**Air-released lock for a 32 mm rod**

**Who needs it and why**
- Machine builders whose slides and lifting axes must stay put when the air supply fails or the machine is stopped.
- The unit holds a standing rod. It is not a brake. It is switched only at standstill, and the machine takes the load off the rod before release.

**Volume**
- 500 units a year.

**Performance**
- Hold 7500 N static along the rod, in either direction, with no air or power.
- Let the rod shift by no more than 2 mm under that load.
- Release at 3 bar and withstand 10 bar.
- Lock by itself when air is lost.
- Allow release by hand, with tools, when there is no air.
- Work from -10 to 80 °C.

**Fit**
- Rod: round, 32 h8, passing right through and removable from either end.
- Supply each unit with a plain rod that stands at least 60 mm clear at the front and 30 mm at the rear.
- End mounting: four M10 screws on a 90 mm square, centred on the rod. The machine plate at the front has a 60 mm centring hole.
- Side mounting: four M10 screws, 60 mm apart along the rod and 90 mm across it.
- Air: one G1/8 port, with a fitting for 8 mm tube.

**Size and mass, without rod and tube**
- At most 150 mm along the rod, 130 mm wide and 240 mm high.
- At most 5.5 kg.

**Service**
- The parts that grip and release the rod must come out as one set while the housing stays bolted to the machine.

## Design

**75 kN of grip from 3 bar**

A steel rod that is wiped clean offers a friction coefficient of about 0.10 to 0.15. Holding 7500 N at 0.10 takes 7500 / 0.10 = 75 kN of contact force.

The obvious clamp squeezes the rod with springs, and air overcomes them. The side-mounting screws stand 45 mm either side of the rod, so a piston between them can be about 70 mm across. At 3 bar that gives 0.3 × 3848 = 1.15 kN. Reaching 75 kN needs a 65:1 gain: a wedge of under 2° at best, which would jam.

So the load itself must make the grip. A plate with a close hole, tilted on the rod, binds harder the more the rod pulls it. Springs only have to start the tilt, and air only has to undo it. One plate holds one direction, so I use two equal jaws face to face.

**Piston across the rod, not around it**

A ring-shaped piston around the rod would make a lower unit. Between the same screws it could be 70 mm outside and about 40 mm inside, or 2590 mm². A plain 57 mm piston has the same area and needs one sliding seal, not two. The ring would also bury the jaws between the rod bearings.

The brief allows 240 mm of height, so jaws, springs and piston go into an upright cartridge, 65 mm across. With the rod drawn out, it lifts from the block as one set. The rod itself keeps it in place.

**How the jaws lock**

Each jaw has a foot 51 mm below the rod axis. The pulled jaw slides until its foot meets the socket wall, then tilts further. The moment is 7500 N × 51 mm = 383 N m.

Two lands in the bore resist it, with their centres of pressure about 10 mm apart, so about 38 kN presses across each. The lands wrap the rod, which raises the summed contact force to 1.3 to 1.57 times the two side forces: 100 to 120 kN. The friction needed is then 0.062 to 0.075. With a 35 mm arm it would reach 0.109 and could slip.

Each bore is cut twice: 32.06 mm square to the jaw for free running, and 31.9 mm at 2.5° for gripping. Lands, not edges, then meet the rod. Oil trapped under a land could let the jaw slip, so two grooves, 0.4 mm wide, run round the bore in each land to drain it. They take about a seventh of the land's area, which raises the average pressure from an estimated 270 MPa to 315 MPa. In the eye I estimate 300 MPa. The jaws are cut from high-tensile brass bar, CW704R (manganese bronze), which yields at 500 MPa. The program lists it as phosphor bronze, the nearest grade in strength.

There is no pivot pin. The foot's crowned back, 40 mm in radius, rolls on the socket wall. The base passes the force through its 65 mm disc straight into the block.

**Springs, cam and piston**

Two spreading springs tilt the jaws to 1.2°. Each gives 4.5 N/mm × 20.5 mm = 92 N. At 89 and 110 mm above the foot, that is 18 N m per jaw.

Release brings the jaws back to 0.4°. A tapered hollow under the piston presses both noses inward, 132.5 mm above the feet. Its flank stands at 20° to the axis, so it cannot lock itself below a friction coefficient of tan 20° = 0.36. The last 5 mm of the 30 mm stroke does the work. The rest keeps the piston clear of a worn or loaded jaw.

At the end of the stroke the return spring pushes back with 3.0 N/mm × 69.5 mm, about 210 N. The greased cam asks about 155 N and the seal roughly 45 N: 410 N in all. I allow 540 to 630 N for a dry cam. A 55 mm bore gives 0.3 × 2376 = 713 N at 3 bar; a 50 mm bore would give 589 N.

The piston is acetal and runs directly in the aluminium cap. It has 0.5 mm of play, because it outgrows the cap by about 0.3 mm at 80 °C. At 10 bar its rim lands on the spring seat with about 14 MPa, so the full air force never reaches unloaded jaws.

**What the rod bearings carry**

The jaw's 383 N m also tries to cock the rod. Two bushes, 96 mm apart between the centres of their pressed lengths, answer with 4.0 kN each. The shorter one sees 4000 / (32 × 14) = 8.9 MPa.

Both are bought flanged bushes in glass-filled PBT. The grade is free of PTFE, which could leave a film under the jaws. Its expansion is limited to 40 ppm/K so that the press fit lasts over the temperature range. A snap-in wiper keeps dirt out at the front. Compressed air never reaches the rod, so no pressure seal is needed there.

**Making 500 a year**

A cast block would still need every seat, thread and face machined, and tooling besides. I therefore mill it from 6061-T6 billet and anodise it. It comes to about 2.7 kg; in steel it would be nearly 8 kg and break the mass limit alone. Collar, wiper recess and both bush seats are cut in one set-up, so they share an axis.

Sleeve, base, cap and spring seat are turned aluminium, also anodised. The piston is turned too. The jaws are milled from flat bar on two faces and tumbled, and their lands are grooved and bored last. The springs are coiled, and the return spring is shot-peened. The rod is hardened, ground shafting, faced and chamfered. Bushes, wiper, dowels, seals and fitting are bought.

**Air, assembly and service**

One 8 mm tube runs to the fitting on top; the machine's valve vents it to lock. There are no cables.

1. Press the bushes into the block and snap in the wiper.
2. Pin the sleeve to the base with two dowels.
3. Squeeze the jaws together over their springs and lower them into the socket.
4. Add the spring seat and return spring.
5. Put the sealed piston in the cap, and screw the cap on with threadlocker.
6. Lower the cartridge into the block. Flats on the base line up the rod openings.
7. Screw in the fitting, apply air and slide the wiped rod through.

For service, release the jaws, draw the rod and lift the cartridge. That takes about 120 mm of headroom.

**Check against the brief**

- **7500 N both ways:** to be tested. Required friction is 0.075 at worst, against 0.10 on a clean rod. An oily rod may slip and drop a lifting axis. The grooves in the lands are there to drain the oil, but they must be proven by holding 7500 N on an oiled rod before any unit is sold.
- **Shift up to 2 mm:** to be tested. Tilting to an estimated 2.8° gives 51 × (sin 2.8° - sin 1.2°) = 1.4 mm. Foot play adds up to 0.25 mm, and play in the seat about 0.1 mm.
- **Release at 3 bar:** to be tested, above all cold. The margin is 713 N against 410 N greased, but only 630 N dry.
- **10 bar:** to be proof-tested. The sleeve behind the cap thread sees 2376 N / 299 mm² = 8 MPa.
- **Locks when air is lost:** to be tested at -10 °C. The return spring pushes with at least 3.0 × 39.5 = 119 N, against roughly 45 N at the seal; if cold adds too much drag, the seal needs less squeeze. Air lost while the rod moves would make the jaws snatch it. The machine must keep air on until the rod stands, which the buyer has yet to confirm.
- **Hand release:** to be tested. A long screw, not supplied, replaces the fitting and presses on the solid crown.
- **-10 to 80 °C:** to be tested. The rear bush relies on its press fit alone.
- **Rod:** met. It is 32 mm, comes out either way, and stands 75 mm clear in front and 35 mm behind, where 60 and 30 mm are asked.
- **Mounting and port:** met for the M10 holes (90 × 90 and 60 × 90 mm) and the G1/8 port. The 60 mm collar still needs a tolerance that lets it enter the plate's 60 mm hole. The end and upright holes cross, but the end threads stop at 16 mm, so M10 screws of the two sets cannot meet.
- **Size:** met, 130.5 × 118 × 217.5 mm of 150 × 130 × 240 mm, including wiper lip and fitting.
- **Mass:** met, about 4.6 kg of 5.5 kg.
- **Service as one set:** met. The 65 mm cartridge holds all these parts and lifts out of a 65.12 mm seat.
- **Volume:** not shown. The processes need no dedicated moulds or dies, but the machining hours for 500 units must be worked out.

The weakest case is air arriving while the rod is still loaded. The jaw then lets go at an estimated 5 to 7 bar, with about 480 MPa in the 4.5 mm walls beside the spring pockets. That is only 4% below yield, on an estimate, so these walls must be calculated closely, and thickened if need be, before any jaw is made. This is also why the load must come off first. A lifting axis would drop, so the machine must hold back the air until its drive carries the axis, and a prop must carry it before release by hand. The lands' edges will also bed in by about 0.01 mm at the first proof load.

design.py (build123d, millimetres) builds the pieces and their assembly, and ends with product, the parts list, where each made piece names the folder of its shop programs. Its other words: bodies: what moves as one, the first standing still; joins: how the copies of a body hold; joints: a tree, each at 0 in the pose drawn; after: joints that move first; holds_by: the pair that keeps a setting, or hand, or load; stops: copies that meet at the end of a range; followers: pushed along until they touch; springs: their two ends; order: each copy with the way it comes from, and how far; show: about six seconds of the product at work; stands: false if it is held, hung or bolted down; mounted: what a wall, door or bench holds; comes_out: pulls right out; carries: the load of its use; yearly: how many are made in a year; spec: the ratings, loads, sizes and flows of such a product; drives: what moves each axis; tools: tool points with their payload.

FILE: design.py
"""X runs along the rod, away from the collar; Z runs up the cartridge."""
from math import cos, pi, radians, sin, sqrt, tan

from build123d import *


# Rod: ground shafting, 32 h8
ROD_D = 32
ROD_L = 240
ROD_OUT = 75  # beyond the collar
ROD_CHAMFER = 1.5

# Block
BLOCK_L = 105
BLOCK_W = 118  # width and height
ROD_Z = BLOCK_W / 2
EDGE = 0.5
LEAD_IN = 1
COLLAR_D = 60
COLLAR_L = 25
COLLAR_X = -BLOCK_L / 2 - COLLAR_L
CARTRIDGE_D = 65
SEAT_D = CARTRIDGE_D + 0.12  # 65 D9
SEAT_Z = 6  # the shoulder that the vented cartridge stands on
WINDOW_L, WINDOW_W, WINDOW_R = 57, 46.3, 12.5  # through the underside; its sides clock the base within 0.6 degrees
MOUNT_D, MOUNT_PITCH = 10, 1.5  # M10
MOUNT_CORE_D = MOUNT_D - MOUNT_PITCH  # right through, for M8 bolts; the two sets cross, so one is used at a time
MOUNT_SINK_D = 11
MOUNT_SQUARE = 90
MOUNT_ALONG = 60
END_THREAD_L = 16  # ends short of the upright holes
UPRIGHT_THREAD_L = 30

# Bearings and wiper
BUSH_D = 36  # H7 seats for flanged polymer bushes, diameters to ISO 3547
BUSH_PRESS = 0.1
BUSH_PLAY = 0.1  # once pressed in: the bore is then E10, which leaves 0.05 to 0.19 on the h8 rod
FRONT_BUSH_L = 26
REAR_BUSH_L = 16
FLANGE_D, FLANGE_T = 40, 2  # each bush is pressed until its flange seats
REAR_RECESS_D, REAR_RECESS_L = 41, 2.5
WIPER_D = 42  # H8 recess for a 32 x 42 x 10.7 snap-in wiper
WIPER_L, WIPER_RECESS_L = 10.7, 13  # the front bush's flange lies behind it
WIPER_GROOVE_D, WIPER_GROOVE_W, WIPER_GROOVE_DOWN = 44, 2.2, 3  # takes the wiper's bead
WIPER_PRESS = 0.2
WIPER_LIP = 0.2  # a side, onto the rod

# Thread between cap and sleeve: M62 x 1.5; 10 bar put 8 MPa on the wall behind it
SHELL_THREAD_D, SHELL_PITCH = 62, 1.5
SHELL_CORE_D = 60.4
SHELL_RELIEF_D = 59.8
SHELL_RELIEF_L = 3

# Sleeve
JOINT_Z = 139  # seam between sleeve and cap
SLEEVE_Z = 13  # seam between base and sleeve
SLEEVE_L = JOINT_Z - SLEEVE_Z
SLEEVE_OPENING_D = ROD_D + 1.6  # keeps the cartridge in, and lets it settle clear of the rod
LEDGE_BORE, LEDGE_LOW, LEDGE_Z = 58.8, 85, 89  # carries the spring seat, and lets the jaws pass
SLEEVE_THREAD_L = 24
SEAM = 0.3

# Base: pinned in the sleeve, it passes the holding force straight to the block
BASE_Z = 1
BASE_H = SLEEVE_Z - BASE_Z  # up to the sleeve
BASE_END_D, BASE_FLATS = 56, 46
BASE_END_L = SEAT_Z - BASE_Z
PILOT_D, PILOT_L = SHELL_CORE_D - 0.06, 10
PIN_D, PIN_L = 3, 8  # two ISO 2338 dowels clock the base to the rod openings; the block's seat covers them
PIN_BORE, PIN_CLEAR = PIN_D - 0.01, PIN_D + 0.1
PIN_Y, PIN_Z = CARTRIDGE_D / 2 - SEAM - PIN_L, SLEEVE_Z + PILOT_L / 2  # a dowel's inner end
VENT_D = 4  # lets the piston breathe

# Cap
TOP_Z = 197
CAP_H = TOP_Z - JOINT_Z
CAP_ROUND = 1.5
BAND_DOWN = 12  # the shallow band round the cap, with a fine score along each edge
BAND_W = 16
BAND_DEPTH, BAND_SCORE = 0.2, 0.5
SKIRT_L = 21
BORE_D = 55
BORE_LEAD_L, BORE_LEAD_ANGLE = 3, 18  # lead-in for the seal
ROOF = 13
AIR_ROOM_D, AIR_ROOM_H = 40, 1  # spreads the air over the crown
PORT_D, PORT_PITCH = 9.728, 25.4 / 28  # G1/8, ISO 228
PORT_CORE_D = 8.8
PORT_SINK_D = 10

# Jaw, measured from its inner face and from the level of its pivot
# The lands' edges bed in by 0.01 at the proof load. The loaded jaw tilts to 2.8 degrees at most, and the rod shifts up to 1.8.
JAW_T = 21  # at the eye
JAW_ARM = 51  # pivot to rod axis
JAW_TILT = 1.2  # degrees at which the springs hold it on the rod
RELEASED_TILT = 0.4  # the rod is free from -0.2 to 0.9 degrees
STOP_TILT = 4.5  # the eye meets the sleeve: only without a rod, or when 0.2 has worn off each land
FREE_BORE = ROD_D + 0.06
LAND_FROM, LAND_TO = 0.5, 15.5  # the length of bore that bears
LAND_ANGLE, LAND_BORE = 2.5, ROD_D - 0.1  # the eye stretches to the rod's size at full load, and the lands then lie flat and wrap it
DRAIN_FROM, DRAIN_W, DRAIN_DEPTH = (2.1, 4.3, 11.3, 13.5), 0.4, 0.5  # two fine grooves in each land let oil out from under it
BORE_RELIEF_D = 34.5
PIVOT_X = (LAND_FROM + LAND_TO) / 2
FOOT_Z = ROD_Z - JAW_ARM
FOOT_T, FOOT_W, FOOT_L = 16, 32, 3.5
FOOT_CROWN, FOOT_WIDEST = 40, -2  # the foot's back rolls on the wall of the socket
NECK_Z, RAMP_Z = 6, 26
RIDGE_Z = 20  # below it the feet stand up to 1.9 apart: the idle jaw rides with the loaded rod and back, so no load stays locked in
EYE_W, EYE_LOW, EYE_TOP = 54, 38, 70
ARM_W, ARM_LOW, ARM_TOP = 28, 79, 110  # the walls beside the spring pockets carry the cam's force if air comes on while the rod is loaded
HAUNCH_Z = 14
TIP_W, TIP_Z = 8, 139.5
OUTLINE_R, BLEND_R = 10.5, 8
ARM_ROOM_R, BROW_LOW, BROW_TOP = 21, 74.5, 79.5  # about the cartridge's axis, with the jaw at its stop: 0.65 clear of the return spring
NOSE_R, NOSE_Z, NOSE_CROWN = 10, 132.5, 100  # where the cam bears, with 40 MPa at most on an unloaded rod
NOSE_LOW = 115
POCKET_D = 19
POCKET_Z = (89, 110)

# The base's socket for the two feet
FOOT_PLAY = 0.25  # between each clamped foot and its wall
SOCKET_L, SOCKET_W = 2 * (FOOT_T + FOOT_PLAY), FOOT_W + 0.4
SOCKET_FLOAT = 0.3  # under the feet: the jaws hang on the rod until the air lifts the cartridge against them
SOCKET_FLOOR = FOOT_Z - FOOT_L - SOCKET_FLOAT - BASE_Z
GUTTER_W, GUTTER_DEPTH = 9, 1  # along each wall: room for the square corners and the dipping edge of a foot
FLARE_ANGLE, FLARE_R = 30, 1.5

# Piston
STROKE = 30
PISTON_D = BORE_D - 0.5  # acetal takes up 0.3 of this at 80 C
PISTON_L = 43
PISTON_Z = TOP_Z - ROOF - PISTON_L
CROWN_T = 5
CROWN_D = 53
CROWN_LAND = 3.5
CAM_ANGLE = 20  # greased; even dry it can't lock itself below a friction coefficient of 0.36. New jaws close in the last 5 mm of stroke
CAM_ROUND = 2
SPRING_ROOM_D, RIM_L = 51.5, 4.5  # the rim round the spring ends the stroke on the spring seat, with 14 MPa at 10 bar
SEAL_BORE, SEAL_CORD = 48, 4
GROOVE_D, GROOVE_W = 47.9, 5.2  # 11% squeeze, greased

# Springs and their seat
SPREAD_D, SPREAD_WIRE, SPREAD_COILS, SPREAD_FREE, SPREAD_L = 18, 1.8, 5.5, 41, 20.5  # 92 N clamped, 105 N released, 32 N at the stop
POCKET_DEPTH = [round(SPREAD_L / 2 - (z - SPREAD_D / 2) * sin(radians(JAW_TILT)), 2) for z in POCKET_Z]
RING_D = SHELL_CORE_D - 0.2
RING_BORE = 44.5
RING_H, RING_FLOOR = PISTON_Z - STROKE - LEDGE_Z, 1
RING_EDGE = 0.2
RETURN_D, RETURN_WIRE, RETURN_COILS, RETURN_FREE = 49.7, 3.2, 3.5, 95  # shot-peened; 120 N clamped, 211 N released, when it is 50.9 across
RETURN_Z = LEDGE_Z + RING_FLOOR
RETURN_L = PISTON_Z + RIM_L - RETURN_Z

# Push-in fitting for 8 mm tube, measured from the face of the cap
TUBE_D = 8
FITTING_H = 20.5
FITTING_AF = 14
FITTING_HEX = (2, 7)
FITTING_BARREL_D, FITTING_BARREL_H = 13.8, 16.5
FITTING_NECK_D, FITTING_NECK_H = 12.6, 17.5
FITTING_FOOT_D = 13.2
FITTING_THREAD_L = 6
FITTING_KEY = 5  # hexagon socket, which is also the air way
FITTING_LIP_Z = 16
TUBE_BORE, TUBE_STOP_Z = 8.1, 3
TUBE_SEAL_D, TUBE_SEAL_Z, TUBE_SEAL_CORD = 10.4, 9, 1.5
PORT_SEAL_CORD, PORT_SEAL_ROOM_D, PORT_SEAL_ROOM_H = 1.3, 12.6, 1
GRIP_D, GRIP_Z, GRIP_H, GRIP_T = 11.6, 12, 1, 0.3
RELEASE_D, RELEASE_T = 13.5, 2
RELEASE_SLEEVE_D, RELEASE_BEAD = 9.8, 1.5

UP = (Align.CENTER, Align.CENTER, Align.MIN)
DOWN = (Align.CENTER, Align.CENTER, Align.MAX)


def rims(part, z, d):
    """The circular edges of diameter d at height z."""
    return [e for e in part.edges().filter_by(GeomType.CIRCLE) if abs(e.arc_center.Z - z) < 1e-4 and abs(2 * e.radius - d) < 1e-4]


def make_block():
    front = Plane((-BLOCK_L / 2, 0, ROD_Z), x_dir=(0, 1, 0), z_dir=(-1, 0, 0))
    rear = Plane((BLOCK_L / 2, 0, ROD_Z), x_dir=(0, 1, 0), z_dir=(1, 0, 0))
    top = Plane.XY.offset(BLOCK_W)
    underside = Plane((0, 0, 0), x_dir=(1, 0, 0), z_dir=(0, 0, -1))
    mouth = front.offset(COLLAR_L)
    with BuildPart() as block:
        Box(BLOCK_L, BLOCK_W, BLOCK_W, align=UP)
        chamfer(block.edges(), EDGE)
        with BuildSketch(front):
            Circle(COLLAR_D / 2)
        extrude(amount=COLLAR_L)
        chamfer(block.faces().sort_by(Axis.X)[0].edges(), LEAD_IN)
        # Rod bore: one diameter for both bushes, with recesses for the wiper and the flanges
        with Locations(mouth):
            CounterSinkHole(WIPER_D / 2, WIPER_D / 2 + EDGE, WIPER_RECESS_L, 90)
        with BuildSketch(mouth.offset(-WIPER_GROOVE_DOWN)):
            Circle(WIPER_GROOVE_D / 2)
        extrude(amount=-WIPER_GROOVE_W, mode=Mode.SUBTRACT)
        with Locations(mouth.offset(-WIPER_RECESS_L)):
            CounterSinkHole(BUSH_D / 2, BUSH_D / 2 + EDGE, BLOCK_L + COLLAR_L, 90)
        with Locations(rear):
            CounterSinkHole(REAR_RECESS_D / 2, REAR_RECESS_D / 2 + EDGE, REAR_RECESS_L, 90)
        with Locations(rear.offset(-REAR_RECESS_L)):
            CounterSinkHole(BUSH_D / 2, BUSH_D / 2 + EDGE, REAR_BUSH_L, 90)
        # Cartridge seat, and the window for the base's flats
        with Locations(top):
            CounterSinkHole(SEAT_D / 2, SEAT_D / 2 + LEAD_IN, BLOCK_W - SEAT_Z, 90)
        with BuildSketch():
            RectangleRounded(WINDOW_L, WINDOW_W, WINDOW_R)
        extrude(amount=SEAT_Z, mode=Mode.SUBTRACT)
        chamfer(block.faces().sort_by(Axis.Z)[0].inner_wires()[0].edges(), EDGE)
        # Mounting holes: drilled through, tapped from each end
        for face, span, thread in ((front, MOUNT_SQUARE, END_THREAD_L), (rear, MOUNT_SQUARE, END_THREAD_L),
                                   (top, MOUNT_ALONG, UPRIGHT_THREAD_L), (underside, MOUNT_ALONG, UPRIGHT_THREAD_L)):
            with Locations(face), GridLocations(span, MOUNT_SQUARE, 2, 2):
                CounterSinkHole(MOUNT_D / 2, MOUNT_SINK_D / 2, thread, 90)
        for face, span in ((front, MOUNT_SQUARE), (top, MOUNT_ALONG)):
            with BuildSketch(face), GridLocations(span, MOUNT_SQUARE, 2, 2):
                Circle(MOUNT_CORE_D / 2)
            extrude(amount=-BLOCK_W, mode=Mode.SUBTRACT)
    return block.part


def make_sleeve():
    with BuildPart() as sleeve:
        Cylinder(CARTRIDGE_D / 2, SLEEVE_L, align=UP)
        Cylinder(LEDGE_BORE / 2, SLEEVE_L, align=UP, mode=Mode.SUBTRACT)
        # Lower end: bore for the base's pilot and the jaws' eyes
        Cylinder(SHELL_CORE_D / 2, LEDGE_LOW - SLEEVE_Z, align=UP, mode=Mode.SUBTRACT)
        chamfer(rims(sleeve, 0, SHELL_CORE_D), EDGE)
        # Upper end: thread for the cap, ledge for the spring seat
        with Locations((0, 0, SLEEVE_L)):
            Cylinder(SHELL_CORE_D / 2, JOINT_Z - LEDGE_Z, align=DOWN, mode=Mode.SUBTRACT)
            Cylinder(SHELL_THREAD_D / 2, SLEEVE_THREAD_L, align=DOWN, mode=Mode.SUBTRACT)
        chamfer(rims(sleeve, 0, CARTRIDGE_D) + rims(sleeve, SLEEVE_L, CARTRIDGE_D), SEAM)
        # Rod openings
        with BuildSketch(Plane.YZ), Locations((0, ROD_Z - SLEEVE_Z)):
            Circle(SLEEVE_OPENING_D / 2)
        extrude(amount=CARTRIDGE_D, both=True, mode=Mode.SUBTRACT)
        # Holes for the dowels
        with BuildSketch(Plane.XZ), Locations((0, PIN_Z - SLEEVE_Z)):
            Circle(PIN_CLEAR / 2)
        extrude(amount=CARTRIDGE_D, both=True, mode=Mode.SUBTRACT)
    return sleeve.part


def make_base():
    with BuildPart() as base:
        # The end with its two flats
        with BuildSketch():
            Circle(BASE_END_D / 2)
            Rectangle(BASE_END_D + 2, BASE_FLATS, mode=Mode.INTERSECT)
        extrude(amount=BASE_END_L)
        chamfer(base.faces().sort_by(Axis.Z)[0].edges(), LEAD_IN)
        with Locations((0, 0, BASE_END_L)):
            Cylinder(CARTRIDGE_D / 2, BASE_H - BASE_END_L, align=UP)
        with Locations((0, 0, BASE_H)):
            Cylinder(PILOT_D / 2, PILOT_L, align=UP)
        chamfer(rims(base, BASE_END_L, CARTRIDGE_D) + rims(base, BASE_H + PILOT_L, PILOT_D), EDGE)
        chamfer(rims(base, BASE_H, CARTRIDGE_D), SEAM)
        # Socket for the two feet, with its gutters and a flared mouth
        with BuildSketch(Plane.XY.offset(SOCKET_FLOOR)):
            Rectangle(SOCKET_L - GUTTER_W, SOCKET_W)
        extrude(amount=BASE_H + PILOT_L, mode=Mode.SUBTRACT)
        with BuildSketch(Plane.XY.offset(SOCKET_FLOOR - GUTTER_DEPTH)), GridLocations(SOCKET_L - GUTTER_W, 0, 2, 1):
            SlotCenterToCenter(SOCKET_W, GUTTER_W, rotation=90)
        extrude(amount=BASE_H + PILOT_L, mode=Mode.SUBTRACT)
        with BuildSketch(Plane.XY.offset(BASE_H)):
            RectangleRounded(SOCKET_L, SOCKET_W, FLARE_R)
        extrude(amount=PILOT_L, taper=-FLARE_ANGLE, mode=Mode.SUBTRACT)
        Cylinder(VENT_D / 2, SOCKET_FLOOR, align=UP, mode=Mode.SUBTRACT)
        # Blind holes for the dowels
        for way in (1, -1):
            with BuildSketch(Plane((0, way * PIN_Y, PIN_Z - BASE_Z), z_dir=(0, way, 0))):
                Circle(PIN_BORE / 2)
            extrude(amount=PIN_L, mode=Mode.SUBTRACT)
    return base.part


def band_outline():
    """The band's section as (radius, height), from its lower edge up."""
    r, high, low, rise = CARTRIDGE_D / 2, CAP_H - BAND_DOWN, CAP_H - BAND_DOWN - BAND_W, BAND_SCORE - BAND_DEPTH
    return [(r, low - BAND_SCORE), (r - BAND_SCORE, low), (r - BAND_DEPTH, low + rise),
            (r - BAND_DEPTH, high - rise), (r - BAND_SCORE, high), (r, high + BAND_SCORE)]


def make_cap():
    """Origin: the middle of the shoulder that meets the sleeve."""
    lead = BORE_LEAD_L * tan(radians(BORE_LEAD_ANGLE))
    with BuildPart() as cap:
        Cylinder(CARTRIDGE_D / 2, CAP_H, align=UP)
        fillet(rims(cap, CAP_H, CARTRIDGE_D), CAP_ROUND)
        chamfer(rims(cap, 0, CARTRIDGE_D), SEAM)
        # Threaded skirt with its relief
        Cylinder(SHELL_RELIEF_D / 2, SHELL_RELIEF_L, align=DOWN)
        with Locations((0, 0, -SHELL_RELIEF_L)):
            Cylinder(SHELL_THREAD_D / 2, SKIRT_L - SHELL_RELIEF_L, align=DOWN)
        chamfer(rims(cap, -SKIRT_L, SHELL_THREAD_D), LEAD_IN)
        # Band
        with BuildSketch(Plane.XZ):
            Polygon(*band_outline(), align=None)
        revolve(axis=Axis.Z, mode=Mode.SUBTRACT)
        # Cylinder bore
        with BuildSketch(Plane.XZ):
            r, z = BORE_D / 2, CAP_H - ROOF
            Polygon((0, -SKIRT_L), (r + lead, -SKIRT_L), (r, BORE_LEAD_L - SKIRT_L), (r, z),
                    (AIR_ROOM_D / 2, z), (AIR_ROOM_D / 2, z + AIR_ROOM_H), (0, z + AIR_ROOM_H), align=None)
        revolve(axis=Axis.Z, mode=Mode.SUBTRACT)
        with Locations((0, 0, CAP_H)):
            CounterSinkHole(PORT_D / 2, PORT_SINK_D / 2, ROOF, 90)
    return cap.part


def rocked(tilt, slid=0):
    """A jaw that has rocked outward about its pivot, and slid outward."""
    return Pos(PIVOT_X + slid, 0, 0) * Rot(0, tilt, 0) * Pos(-PIVOT_X, 0, 0)


def jaw_place(side):
    """Where a clamped jaw stands: side 1 at the rear, -1 in front."""
    return Rot(0, 0, 90 - 90 * side) * Pos(0, 0, FOOT_Z) * rocked(JAW_TILT)


def on_arc(centre, radius, z):
    """The outer point of an upright arc at height z."""
    return centre[0] + sqrt(radius**2 - (z - centre[1]) ** 2), z


# The jaw's outline as (y, z, radius of the corner), from the sole round the tip and back
JAW_FLANK = [(FOOT_W / 2, -FOOT_L, 0), (FOOT_W / 2, HAUNCH_Z, OUTLINE_R), (EYE_W / 2, EYE_LOW, 0), (EYE_W / 2, EYE_TOP, 0),
             (ARM_W / 2, ARM_LOW, OUTLINE_R), (ARM_W / 2, ARM_TOP, 0), (TIP_W / 2, TIP_Z, 0)]
JAW_OUTLINE = [*JAW_FLANK, *((-y, z, r) for y, z, r in reversed(JAW_FLANK))]
# Its back fills the room that it has at its stop: the cartridge's axis as the jaw then sees it, and (radius, height) about that axis
ROOM = rocked(STOP_TILT, FOOT_PLAY).inverse()
ROOM_OUTLINE = [(SHELL_CORE_D / 2, -2 * FOOT_L), (SHELL_CORE_D / 2, BROW_LOW), (ARM_ROOM_R, BROW_TOP), (ARM_ROOM_R, TIP_Z + 2)]
# Foot and nose as (x, z)
CROWN_CENTRE = (FOOT_T - FOOT_CROWN, FOOT_WIDEST)
TOE, NECK = (on_arc(CROWN_CENTRE, FOOT_CROWN, z) for z in (-FOOT_L, NECK_Z))
NOSE_CENTRE = (NOSE_R - NOSE_CROWN * cos(radians(CAM_ANGLE)), NOSE_Z - NOSE_CROWN * sin(radians(CAM_ANGLE)))
NOSE_ROOT, NOSE_TIP = (on_arc(NOSE_CENTRE, NOSE_CROWN, z) for z in (NOSE_LOW, TIP_Z + 1))
# The cam touches the released noses at the end of the stroke
RELEASED_NOSE = (rocked(RELEASED_TILT) * Pos(NOSE_CENTRE[0], 0, NOSE_CENTRE[1])).position
CAM_MOUTH_R = (RELEASED_NOSE.X + NOSE_CROWN / cos(radians(CAM_ANGLE))
               + (FOOT_Z + RELEASED_NOSE.Z - PISTON_Z - RIM_L + STROKE) * tan(radians(CAM_ANGLE)))


def make_piston():
    hollow = PISTON_L - CROWN_T - RIM_L
    hollow_r = CAM_MOUTH_R - hollow * tan(radians(CAM_ANGLE))
    with BuildPart() as piston:
        Cylinder(PISTON_D / 2, PISTON_L - CROWN_LAND - GROOVE_W, align=UP)
        with Locations((0, 0, PISTON_L)):
            Cylinder(GROOVE_D / 2, CROWN_LAND + GROOVE_W, align=DOWN)
            Cylinder(CROWN_D / 2, CROWN_LAND, align=DOWN)
        Cylinder(SPRING_ROOM_D / 2, RIM_L, align=UP, mode=Mode.SUBTRACT)
        chamfer(rims(piston, PISTON_L, CROWN_D), LEAD_IN)
        chamfer(rims(piston, 0, PISTON_D), SEAM)
        # The tapered hollow that cams the jaws together
        with Locations((0, 0, RIM_L)):
            Cone(CAM_MOUTH_R, hollow_r, hollow, align=UP, mode=Mode.SUBTRACT)
            Cone(CAM_MOUTH_R + EDGE, CAM_MOUTH_R - EDGE, 2 * EDGE, align=UP, mode=Mode.SUBTRACT)
        fillet(rims(piston, PISTON_L - CROWN_T, 2 * hollow_r), CAM_ROUND)
    return piston.part


def corner(sketch, u, v):
    return sketch.vertices().sort_by_distance((u, v, 0))[0]


def make_jaw():
    """A flat profile with a shaped back. Origin: on the inner face, level with the pivot."""
    inner = Plane((0, 0, 0), x_dir=(0, 0, 1), z_dir=(-1, 0, 0))
    relief_floor = Plane((LAND_TO + EDGE, 0, 0), x_dir=(0, 0, 1), z_dir=(1, 0, 0))
    slant = Plane((PIVOT_X, 0, JAW_ARM), x_dir=(0, 1, 0), z_dir=(cos(radians(LAND_ANGLE)), 0, sin(radians(LAND_ANGLE))))
    room = Plane(ROOM * Plane.YZ.location)
    with BuildPart() as jaw:
        with BuildSketch(Plane.YZ) as outline:
            Polygon(*((y, z) for y, z, _ in JAW_OUTLINE), align=None)
            fillet([corner(outline, y, z) for y, z, r in JAW_OUTLINE if r], OUTLINE_R)
        extrude(amount=JAW_T)
        # Seen from the side: the crowned foot, and the relief that parts the two feet
        with BuildSketch(Plane.XZ) as side:
            with BuildLine():
                Polyline(NECK, (JAW_T, RAMP_Z), (JAW_T, TIP_Z), (0, TIP_Z), (0, RIDGE_Z),
                         ((RIDGE_Z + FOOT_L) * tan(radians(LAND_ANGLE)), -FOOT_L), TOE)
                RadiusArc(NECK, TOE, FOOT_CROWN)
            make_face()
            fillet(corner(side, *NECK), BLEND_R)
        extrude(amount=EYE_W, both=True, mode=Mode.INTERSECT)
        # The back of eye, brow and arm
        with BuildSketch(room) as back:
            Polygon((0, ROOM_OUTLINE[0][1]), *ROOM_OUTLINE, (0, ROOM_OUTLINE[-1][1]), align=None)
            fillet(corner(back, ARM_ROOM_R, BROW_TOP), BLEND_R)
        revolve(axis=Axis(room.origin, room.y_dir), mode=Mode.INTERSECT)
        # The nose
        with BuildSketch(Plane.YZ):
            with BuildLine():
                Polyline(NOSE_ROOT, (ARM_W, NOSE_ROOT[1]), (ARM_W, NOSE_TIP[1]), NOSE_TIP)
                RadiusArc(NOSE_TIP, NOSE_ROOT, NOSE_CROWN)
            make_face()
        revolve(axis=Axis.Z, mode=Mode.SUBTRACT)
        # The square bore lets the rod run free; toward the outer face it is relieved
        with BuildSketch(relief_floor), Locations((JAW_ARM, 0)):
            Circle(BORE_RELIEF_D / 2)
        extrude(amount=JAW_T, mode=Mode.SUBTRACT)
        for face, size in ((inner, LAND_FROM), (relief_floor, EDGE)):
            with Locations(face), Locations((JAW_ARM, 0)):
                CounterSinkHole(FREE_BORE / 2, FREE_BORE / 2 + size, JAW_T / 2, 90)
        # The slanted bore leaves two lands that grip the rod when the jaw tilts
        with BuildSketch(slant):
            Circle(LAND_BORE / 2)
        extrude(amount=JAW_T, both=True, mode=Mode.SUBTRACT)
        # Grooves that drain the lands
        for x in DRAIN_FROM:
            with BuildSketch(inner.offset(-x)), Locations((JAW_ARM, 0)):
                Circle(FREE_BORE / 2 + DRAIN_DEPTH)
            extrude(amount=-DRAIN_W, mode=Mode.SUBTRACT)
        for z, depth in zip(POCKET_Z, POCKET_DEPTH):
            with Locations(inner), Locations((z, 0)):
                Hole(POCKET_D / 2, depth)
        chamfer([e for e in jaw.edges().filter_by(GeomType.CIRCLE) if abs(e.radius - POCKET_D / 2) < 1e-4 and abs(e.arc_center.X) < 1e-4], SEAM)
    return jaw.part


def make_spring_seat():
    """A cup that guides the return spring; its rim is the piston's stop."""
    with BuildPart() as ring:
        Cylinder(RING_D / 2, RING_H, align=UP)
        chamfer(ring.edges().filter_by(GeomType.CIRCLE), RING_EDGE)
        with Locations((0, 0, RING_H)):
            CounterBoreHole(RING_BORE / 2, SPRING_ROOM_D / 2, RING_H - RING_FLOOR, RING_H)
        chamfer(rims(ring, RING_H, SPRING_ROOM_D), SEAM)
    return ring.part


def coil(outer, wire, length):
    with BuildPart() as spring:
        with BuildSketch():
            Circle(outer / 2)
            Circle(outer / 2 - wire, mode=Mode.SUBTRACT)
        extrude(amount=length)
    return spring.part


def make_spreading_spring():
    return coil(SPREAD_D, SPREAD_WIRE, SPREAD_L)


def make_return_spring():
    return coil(RETURN_D, RETURN_WIRE, RETURN_L)


def make_rod():
    with BuildPart() as rod:
        Cylinder(ROD_D / 2, ROD_L, align=UP)
        chamfer(rod.edges().filter_by(GeomType.CIRCLE), ROD_CHAMFER)
    return rod.part


# Bought parts
def bush(length):
    """Origin: the face of the flange that seats, with the flange toward -z."""
    with BuildPart() as part:
        Cylinder((BUSH_D + BUSH_PRESS) / 2, length - FLANGE_T, align=UP)
        Cylinder(FLANGE_D / 2, FLANGE_T, align=DOWN)
        Hole((ROD_D + BUSH_PLAY) / 2)
        chamfer(part.faces().sort_by(Axis.Z)[-1].edges() + rims(part, -FLANGE_T, ROD_D + BUSH_PLAY), EDGE)
    return part.part


def make_front_bush():
    return bush(FRONT_BUSH_L)


def make_rear_bush():
    return bush(REAR_BUSH_L)


def make_dowel():
    with BuildPart() as dowel:
        Cylinder(PIN_D / 2, PIN_L, align=UP)
        chamfer(dowel.edges().filter_by(GeomType.CIRCLE), SEAM)
    return dowel.part


def make_wiper():
    """Origin: the outer face, with the lip toward -z."""
    r, out, bead = ROD_D / 2, (WIPER_D + WIPER_PRESS) / 2, WIPER_GROOVE_DOWN
    with BuildPart() as wiper:
        with BuildSketch(Plane.XZ):
            Polygon((out, 0), (out, bead), (out + 0.7, bead), (out + 0.7, bead + 0.8), (out, bead + 2), (out, WIPER_L - EDGE),
                    (out - EDGE, WIPER_L), (r + 0.6, WIPER_L), (r + 0.6, 3), (r - WIPER_LIP, 0),
                    (r + 0.6, -0.5), (r + 2, 2), (r + 2.6, 2), (r + 3, 0), align=None)
        revolve(axis=Axis.Z)
    return wiper.part


def o_ring(bore, cord):
    with BuildPart() as ring:
        Torus((bore + cord) / 2, cord / 2)
    return ring.part


def make_piston_seal():
    return o_ring(SEAL_BORE, SEAL_CORD)


def make_fitting_body():
    low, high = FITTING_HEX
    with BuildPart() as body:
        # Hexagon, its corners turned off
        with BuildSketch(Plane.XY.offset(low)):
            RegularPolygon(FITTING_AF / 2, 6, major_radius=False, rotation=30)
        extrude(amount=high - low)
        with BuildSketch(Plane.XZ):
            r = FITTING_BARREL_D / 2
            Polygon((0, low), (r, low), (r + 1.5, low + 0.9), (r + 1.5, high - 0.9), (r, high), (0, high), align=None)
        revolve(axis=Axis.Z, mode=Mode.INTERSECT)
        Cylinder(FITTING_FOOT_D / 2, low, align=UP)
        Cylinder(PORT_SEAL_ROOM_D / 2, PORT_SEAL_ROOM_H, align=UP, mode=Mode.SUBTRACT)
        with Locations((0, 0, -FITTING_THREAD_L)):
            Cylinder(PORT_D / 2, FITTING_THREAD_L + low, align=UP)
        with Locations((0, 0, high)):
            Cylinder(FITTING_BARREL_D / 2, FITTING_BARREL_H - high, align=UP)
            Cylinder(FITTING_NECK_D / 2, FITTING_NECK_H - high, align=UP)
        chamfer(rims(body, FITTING_BARREL_H, FITTING_BARREL_D), SEAM)
        chamfer(rims(body, -FITTING_THREAD_L, PORT_D), EDGE)
        # From the tube stop upward: guide, seal seat, room for the gripping ring, lip over the release ring's bead
        for d, z0, z1 in ((TUBE_BORE, TUBE_STOP_Z, TUBE_SEAL_Z), (TUBE_SEAL_D, TUBE_SEAL_Z, GRIP_Z),
                          (GRIP_D, GRIP_Z, FITTING_LIP_Z), (RELEASE_SLEEVE_D + 0.1, FITTING_LIP_Z, FITTING_NECK_H)):
            with Locations((0, 0, z0)):
                Cylinder(d / 2, z1 - z0, align=UP, mode=Mode.SUBTRACT)
        with BuildSketch(Plane.XY.offset(TUBE_STOP_Z)):
            RegularPolygon(FITTING_KEY / 2, 6, major_radius=False, rotation=30)
        extrude(amount=-TUBE_STOP_Z - FITTING_THREAD_L, mode=Mode.SUBTRACT)
    return body.part


def make_release_ring():
    with BuildPart() as ring:
        with Locations((0, 0, FITTING_H)):
            Cylinder(RELEASE_D / 2, RELEASE_T, align=DOWN)
            fillet(ring.edges().filter_by(GeomType.CIRCLE), EDGE)
            Cylinder(RELEASE_SLEEVE_D / 2, FITTING_H - GRIP_Z - GRIP_T, align=DOWN)
        with Locations((0, 0, FITTING_LIP_Z)):
            Cylinder(GRIP_D / 2 - 0.05, RELEASE_BEAD, align=DOWN)
        with Locations((0, 0, FITTING_H)):
            CounterSinkHole(TUBE_BORE / 2, TUBE_D / 2 + SEAM, FITTING_H, 90)
    return ring.part


def make_gripping_ring():
    tooth, root, rim = TUBE_D / 2 - 0.2, RELEASE_SLEEVE_D / 2 - 0.2, GRIP_D / 2
    with BuildPart() as ring:
        with BuildSketch(Plane.XZ):
            Polygon((tooth, -GRIP_H), (root + 0.1, 0), (rim, 0), (rim, GRIP_T), (root, GRIP_T), (tooth, 1.5 * GRIP_T - GRIP_H), align=None)
        revolve(axis=Axis.Z)
    return ring.part


def make_tube_seal():
    return o_ring(TUBE_SEAL_D - 2 * TUBE_SEAL_CORD + 0.4, TUBE_SEAL_CORD)


def make_port_seal():
    return o_ring(PORT_D, PORT_SEAL_CORD)


def along_rod(x, z=ROD_Z):
    """Lays a piece's z axis along +x, with its origin at x."""
    return Location((x, 0, z), (0, 90, 0))


def pocket_point(side, k, depth=1):
    """A point on the axis of spring pocket k in a clamped jaw: depth 0 at its mouth, 1 at its floor."""
    return tuple((jaw_place(side) * Pos(depth * POCKET_DEPTH[k], 0, POCKET_Z[k])).position)


ROD_X = COLLAR_X - ROD_OUT
SEAL_Z = PISTON_Z + PISTON_L - CROWN_LAND - GROOVE_W + SEAL_CORD / 2  # against the land that the air presses it on

if __name__ == "__main__":
    jaw, spreading_spring, dowel = make_jaw(), make_spreading_spring(), make_dowel()
    assembly = Compound(children=[
        Location((0, 0, 0)) * make_block(),  # Block-1
        along_rod(COLLAR_X + WIPER_RECESS_L) * make_front_bush(),  # Front bush-1
        Location((BLOCK_L / 2 - REAR_RECESS_L, 0, ROD_Z), (0, -90, 0)) * make_rear_bush(),  # Rear bush-1
        along_rod(COLLAR_X) * make_wiper(),  # Wiper-1
        Location((0, 0, SLEEVE_Z)) * make_sleeve(),  # Sleeve-1
        Location((0, 0, BASE_Z)) * make_base(),  # Base-1
        *[Location((0, way * PIN_Y, PIN_Z), (-90 * way, 0, 0)) * dowel for way in (1, -1)],  # Dowel
        Location((0, 0, JOINT_Z)) * make_cap(),  # Cap-1
        jaw_place(-1) * jaw,  # Jaw-1
        jaw_place(1) * jaw,  # Jaw-2
        *[along_rod(-SPREAD_L / 2, pocket_point(1, k, 0.5)[2]) * spreading_spring for k in (0, 1)],  # Spreading spring
        Location((0, 0, LEDGE_Z)) * make_spring_seat(),  # Spring seat-1
        Location((0, 0, RETURN_Z)) * make_return_spring(),  # Return spring-1
        Location((0, 0, PISTON_Z)) * make_piston(),  # Piston-1
        Location((0, 0, SEAL_Z)) * make_piston_seal(),  # Piston seal-1
        Location((0, 0, TOP_Z)) * make_fitting_body(),  # Fitting body-1
        Location((0, 0, TOP_Z)) * make_release_ring(),  # Release ring-1
        Location((0, 0, TOP_Z + GRIP_Z)) * make_gripping_ring(),  # Gripping ring-1
        Location((0, 0, TOP_Z + TUBE_SEAL_Z + TUBE_SEAL_CORD / 2)) * make_tube_seal(),  # Tube seal-1
        Location((0, 0, TOP_Z + PORT_SEAL_ROOM_H / 2)) * make_port_seal(),  # Port seal-1
        along_rod(ROD_X) * make_rod(),  # Rod-1
    ])


def thread(male, d, pitch, z0, z1):
    return {"male": male, "d": d, "pitch": pitch, "from": [0, 0, z0], "to": [0, 0, z1]}


HOLDING_FORCE = 7500
JAW_TRAVEL = round(JAW_TILT - RELEASED_TILT, 1)
RELEASE_BAR, MOST_BAR = 3, 10
NEWTONS_A_BAR = pi / 4 * BORE_D**2 / 10
ALUMINIUM = {"material": "aluminium 6061-T6", "finish": "anodised aluminium"}
# A fibre-reinforced bearing grade: it grows nearly like the block and creeps little, so the press fit holds from -10 to 80 C
BUSH = "flanged fibre-reinforced polymer plain bush 32 x 36 x {}, free of PTFE, expansion 40 ppm/K at most, for h8 and h9 shafts"
FITTING = "push-in fitting G1/8 for 8 mm tube, 10 bar"
FITTING_PARTS = ["Fitting body-1", "Release ring-1", "Gripping ring-1", "Tube seal-1", "Port seal-1"]

# Supply: compressed air, 3 to 10 bar, from the machine's 3/2 valve to the fitting. Venting clamps the rod.
# The unit has no cables, boards or sensors.
product = {
    "name": "Pneumatic clamping unit",
    "yearly": 500,
    "pieces": {
        "Block": {"folder": "block", **ALUMINIUM},
        "Sleeve": {"folder": "sleeve", **ALUMINIUM, "threads": [
            thread(False, SHELL_THREAD_D, SHELL_PITCH, SLEEVE_L, SLEEVE_L - SLEEVE_THREAD_L)]},
        "Base": {"folder": "base", **ALUMINIUM},
        "Cap": {"folder": "cap", **ALUMINIUM, "threads": [
            thread(True, SHELL_THREAD_D, SHELL_PITCH, -SKIRT_L, -SHELL_RELIEF_L),
            thread(False, PORT_D, PORT_PITCH, CAP_H, CAP_H - ROOF + AIR_ROOM_H)]},
        "Spring seat": {"folder": "spring_seat", **ALUMINIUM},
        "Piston": {"folder": "piston", "material": "acetal (POM)", "finish": "white plastic"},
        "Jaw": {"folder": "jaw", "material": "phosphor bronze", "finish": "bronze"},
        "Spreading spring": {"folder": "spreading_spring", "material": "spring steel", "finish": "blackened steel"},
        "Return spring": {"folder": "return_spring", "material": "spring steel", "finish": "blackened steel"},
        "Rod": {"folder": "rod", "material": "hardened shaft steel", "finish": "steel"},
        "Front bush": {"bought": BUSH.format(FRONT_BUSH_L), "material": "PBT-GF30", "finish": "dark grey plastic", "grams": 8},
        "Rear bush": {"bought": BUSH.format(REAR_BUSH_L), "material": "PBT-GF30", "finish": "dark grey plastic", "grams": 5},
        "Dowel": {"bought": f"ISO2338 {PIN_D}x{PIN_L}"},
        "Wiper": {"bought": "snap-in polyurethane rod wiper 32 x 42 x 10.7", "material": "TPU", "finish": "#4b3d2a rubber", "grams": 7},
        "Piston seal": {"bought": f"ORING {SEAL_BORE}x{SEAL_CORD}", "material": "rubber NBR", "finish": "black rubber"},
        "Fitting body": {"bought": FITTING, "material": "brass CW617N", "finish": "nickel", "grams": 12,
                         "threads": [thread(True, PORT_D, PORT_PITCH, 0, -FITTING_THREAD_L)]},
        "Release ring": {"bought": FITTING, "material": "acetal (POM)", "finish": "#2fa4ee plastic", "grams": 0.5},
        "Gripping ring": {"bought": FITTING, "material": "stainless spring steel 301", "finish": "stainless steel", "grams": 0.2},
        "Tube seal": {"bought": FITTING, "material": "rubber NBR", "finish": "black rubber", "grams": 0.1},
        "Port seal": {"bought": FITTING, "material": "rubber NBR", "finish": "black rubber", "grams": 0.1},
    },
    "bodies": {
        "housing": ["Block-1"],
        "piston": ["Piston-1", "Piston seal-1"],
        "front jaw": ["Jaw-1"],
        "rear jaw": ["Jaw-2"],
        "rod": ["Rod-1"],
    },
    "joins": [
        ["Front bush-1", "Block-1", "press"], ["Rear bush-1", "Block-1", "press"], ["Wiper-1", "Block-1", "snap"],
        ["Dowel-1", "Base-1", "press"], ["Dowel-2", "Base-1", "press"],
        ["Cap-1", "Sleeve-1", "glue"],  # medium-strength threadlocker
    ],
    "joints": [
        {"name": "release", "type": "slide", "on": "housing", "moves": "piston", "at": [0, 0, SEAL_Z], "axis": [0, 0, -1], "range": [0, STROKE]},
        # A jaw has no pin: it hangs on the rod and rocks on its foot. Load, wear or a missing rod open it past 0, as far as its stop
        {"name": "front jaw", "type": "hinge", "on": "housing", "moves": "front jaw", "at": [-PIVOT_X, 0, FOOT_Z], "axis": [0, 1, 0], "range": [0, JAW_TRAVEL]},
        {"name": "rear jaw", "type": "hinge", "on": "housing", "moves": "rear jaw", "at": [PIVOT_X, 0, FOOT_Z], "axis": [0, -1, 0], "range": [0, JAW_TRAVEL]},
        # The released rod pulls out either way and also turns freely. Jaw-1 holds it toward -x, and Jaw-2 toward +x
        {"name": "rod", "type": "slide", "on": "housing", "moves": "rod", "at": [0, 0, ROD_Z], "axis": [1, 0, 0], "range": [COLLAR_X - ROD_X - ROD_L, BLOCK_L / 2 - ROD_X],
         "after": {"release": STROKE}, "comes_out": True, "holds_by": ["Jaw-1", "Rod-1"]},
    ],
    "stops": [
        {"joint": "release", "at": 0, "between": ["Piston-1", "Cap-1"]},
        # The noses are then still 2 apart, so at this stop the cam bears only the spreading springs
        {"joint": "release", "at": STROKE, "between": ["Piston-1", "Spring seat-1"]},
    ],
    "followers": [
        {"joint": "front jaw", "between": ["Jaw-1", "Piston-1"], "toward": -1},
        {"joint": "rear jaw", "between": ["Jaw-2", "Piston-1"], "toward": -1},
    ],
    "springs": [
        *[{"copy": f"Spreading spring-{k + 1}", "from": ["front jaw", pocket_point(-1, k)], "to": ["rear jaw", pocket_point(1, k)]} for k in (0, 1)],
        {"copy": "Return spring-1", "from": ["housing", [0, 0, RETURN_Z]], "to": ["piston", [0, 0, RETURN_Z + RETURN_L]]},
    ],
    # Rated at the least pressure and peak at the most; springs, cam and seal ask 410 N greased and 540 to 630 N dry. The speed is an estimate.
    "drives": [{"joint": "release", "by": ["Cap-1", "Piston-1"], "rated": round(RELEASE_BAR * NEWTONS_A_BAR), "peak": round(MOST_BAR * NEWTONS_A_BAR), "speed": 200}],
    # The payload is a static force along the rod, held by the jaws and never lifted by the piston
    "tools": [{"on": "Rod-1", "at": [0, 0, ROD_Z], "payload_kg": round(HOLDING_FORCE / 9.81)}],
    "order": [
        {"put": ["Block-1"]},
        {"put": ["Front bush-1"], "from": [-1, 0, 0], "travel": 45},
        {"put": ["Rear bush-1"], "from": [1, 0, 0], "travel": 25},
        {"put": ["Wiper-1"], "from": [-1, 0, 0], "travel": 15},
        # The gripper squeezes this pair shut across the springs (230 N) and sets the feet in the socket, which clocks them.
        # Let go, the jaws open to their stop, where seat, return spring and cam still pass over the noses
        {"group": "jaws", "steps": [
            {"put": ["Jaw-1"]},
            {"put": ["Spreading spring-1", "Spreading spring-2"], "from": [cos(radians(JAW_TILT)), 0, sin(radians(JAW_TILT))], "travel": 20},
            {"put": ["Jaw-2"], "from": [cos(radians(JAW_TILT)), 0, -sin(radians(JAW_TILT))], "travel": 20},
        ]},
        # Seal, bore, cam and feet take a silicone-free grease
        {"group": "sealed piston", "steps": [
            {"put": ["Piston-1"]},
            {"put": ["Piston seal-1"], "from": [0, 0, 1], "travel": 15},
        ]},
        {"group": "head", "steps": [
            {"put": ["Cap-1"]},
            {"put": ["@sealed piston"], "from": [0, 0, -1], "travel": 75},
        ]},
        {"group": "cartridge", "steps": [
            {"put": ["Base-1"]},
            {"put": ["Sleeve-1"], "from": [0, 0, 1], "travel": 20},
            {"put": ["Dowel-1"], "from": [0, 1, 0], "travel": 12},
            {"put": ["Dowel-2"], "from": [0, -1, 0], "travel": 12},
            {"put": ["@jaws"], "from": [0, 0, 1], "travel": 145},
            {"put": ["Spring seat-1"], "from": [0, 0, 1], "travel": 70},
            {"put": ["Return spring-1"], "from": [0, 0, 1], "travel": 70},
            {"put": ["@head"], "from": [0, 0, 1], "travel": 45},
        ]},
        {"put": ["@cartridge"], "from": [0, 0, 1], "travel": 125},
        {"put": FITTING_PARTS, "from": [0, 0, 1], "travel": 15},
        # The rod is wiped clean and goes in last, while air on the fitting holds the jaws open
        {"put": ["Rod-1"], "from": [-1, 0, 0], "travel": 175},
    ],
    "show": [
        {"move": {"release": STROKE}, "seconds": 0.7},
        {"move": {"rod": 60}, "seconds": 1.2},
        {"move": {"release": 0}, "seconds": 0.7},
        {"move": {"release": STROKE}, "seconds": 0.7},
        {"move": {"rod": -25}, "seconds": 1.4},
        {"move": {"rod": 0}, "seconds": 0.6},
        {"move": {"release": 0}, "seconds": 0.7},
    ],
    "carries": [{"on": ["Rod-1"], "newtons": HOLDING_FORCE, "way": [-1, 0, 0]}],
    "stands": False,  # in use it is bolted to its machine; loose, it stands on its underside
    "mounted": ["Block-1"],
    "spec": {
        "grams": 6100,  # about 4600 for the unit, and 1500 worked out for the rod
        "size": [ROD_L, BLOCK_W, TOP_Z + FITTING_H],
        "mates": [["Block-1", "M10"], ["Cap-1", "G1/8"]],
        "work": [{"drive": "release", "by": "fluid", "out": "front jaw", "travel": JAW_TRAVEL, "rated": round(RELEASE_BAR * NEWTONS_A_BAR)}],
        "loads": [{"on": "Rod-1", "newtons": HOLDING_FORCE, "way": [1, 0, 0], "at": [ROD_X, 0, ROD_Z]}, {"in": "Cap-1", "bar": MOST_BAR}],
        # Single-acting: the air enters and leaves by the fitting, and the passage ends on the piston's crown
        "flows": [{"of": "air", "bar": MOST_BAR, "in": [0, 0, TOP_Z + FITTING_H - 1], "out": [0, 0, TOP_Z - ROOF + AIR_ROOM_H + 1], "bore": 4}],
    },
}
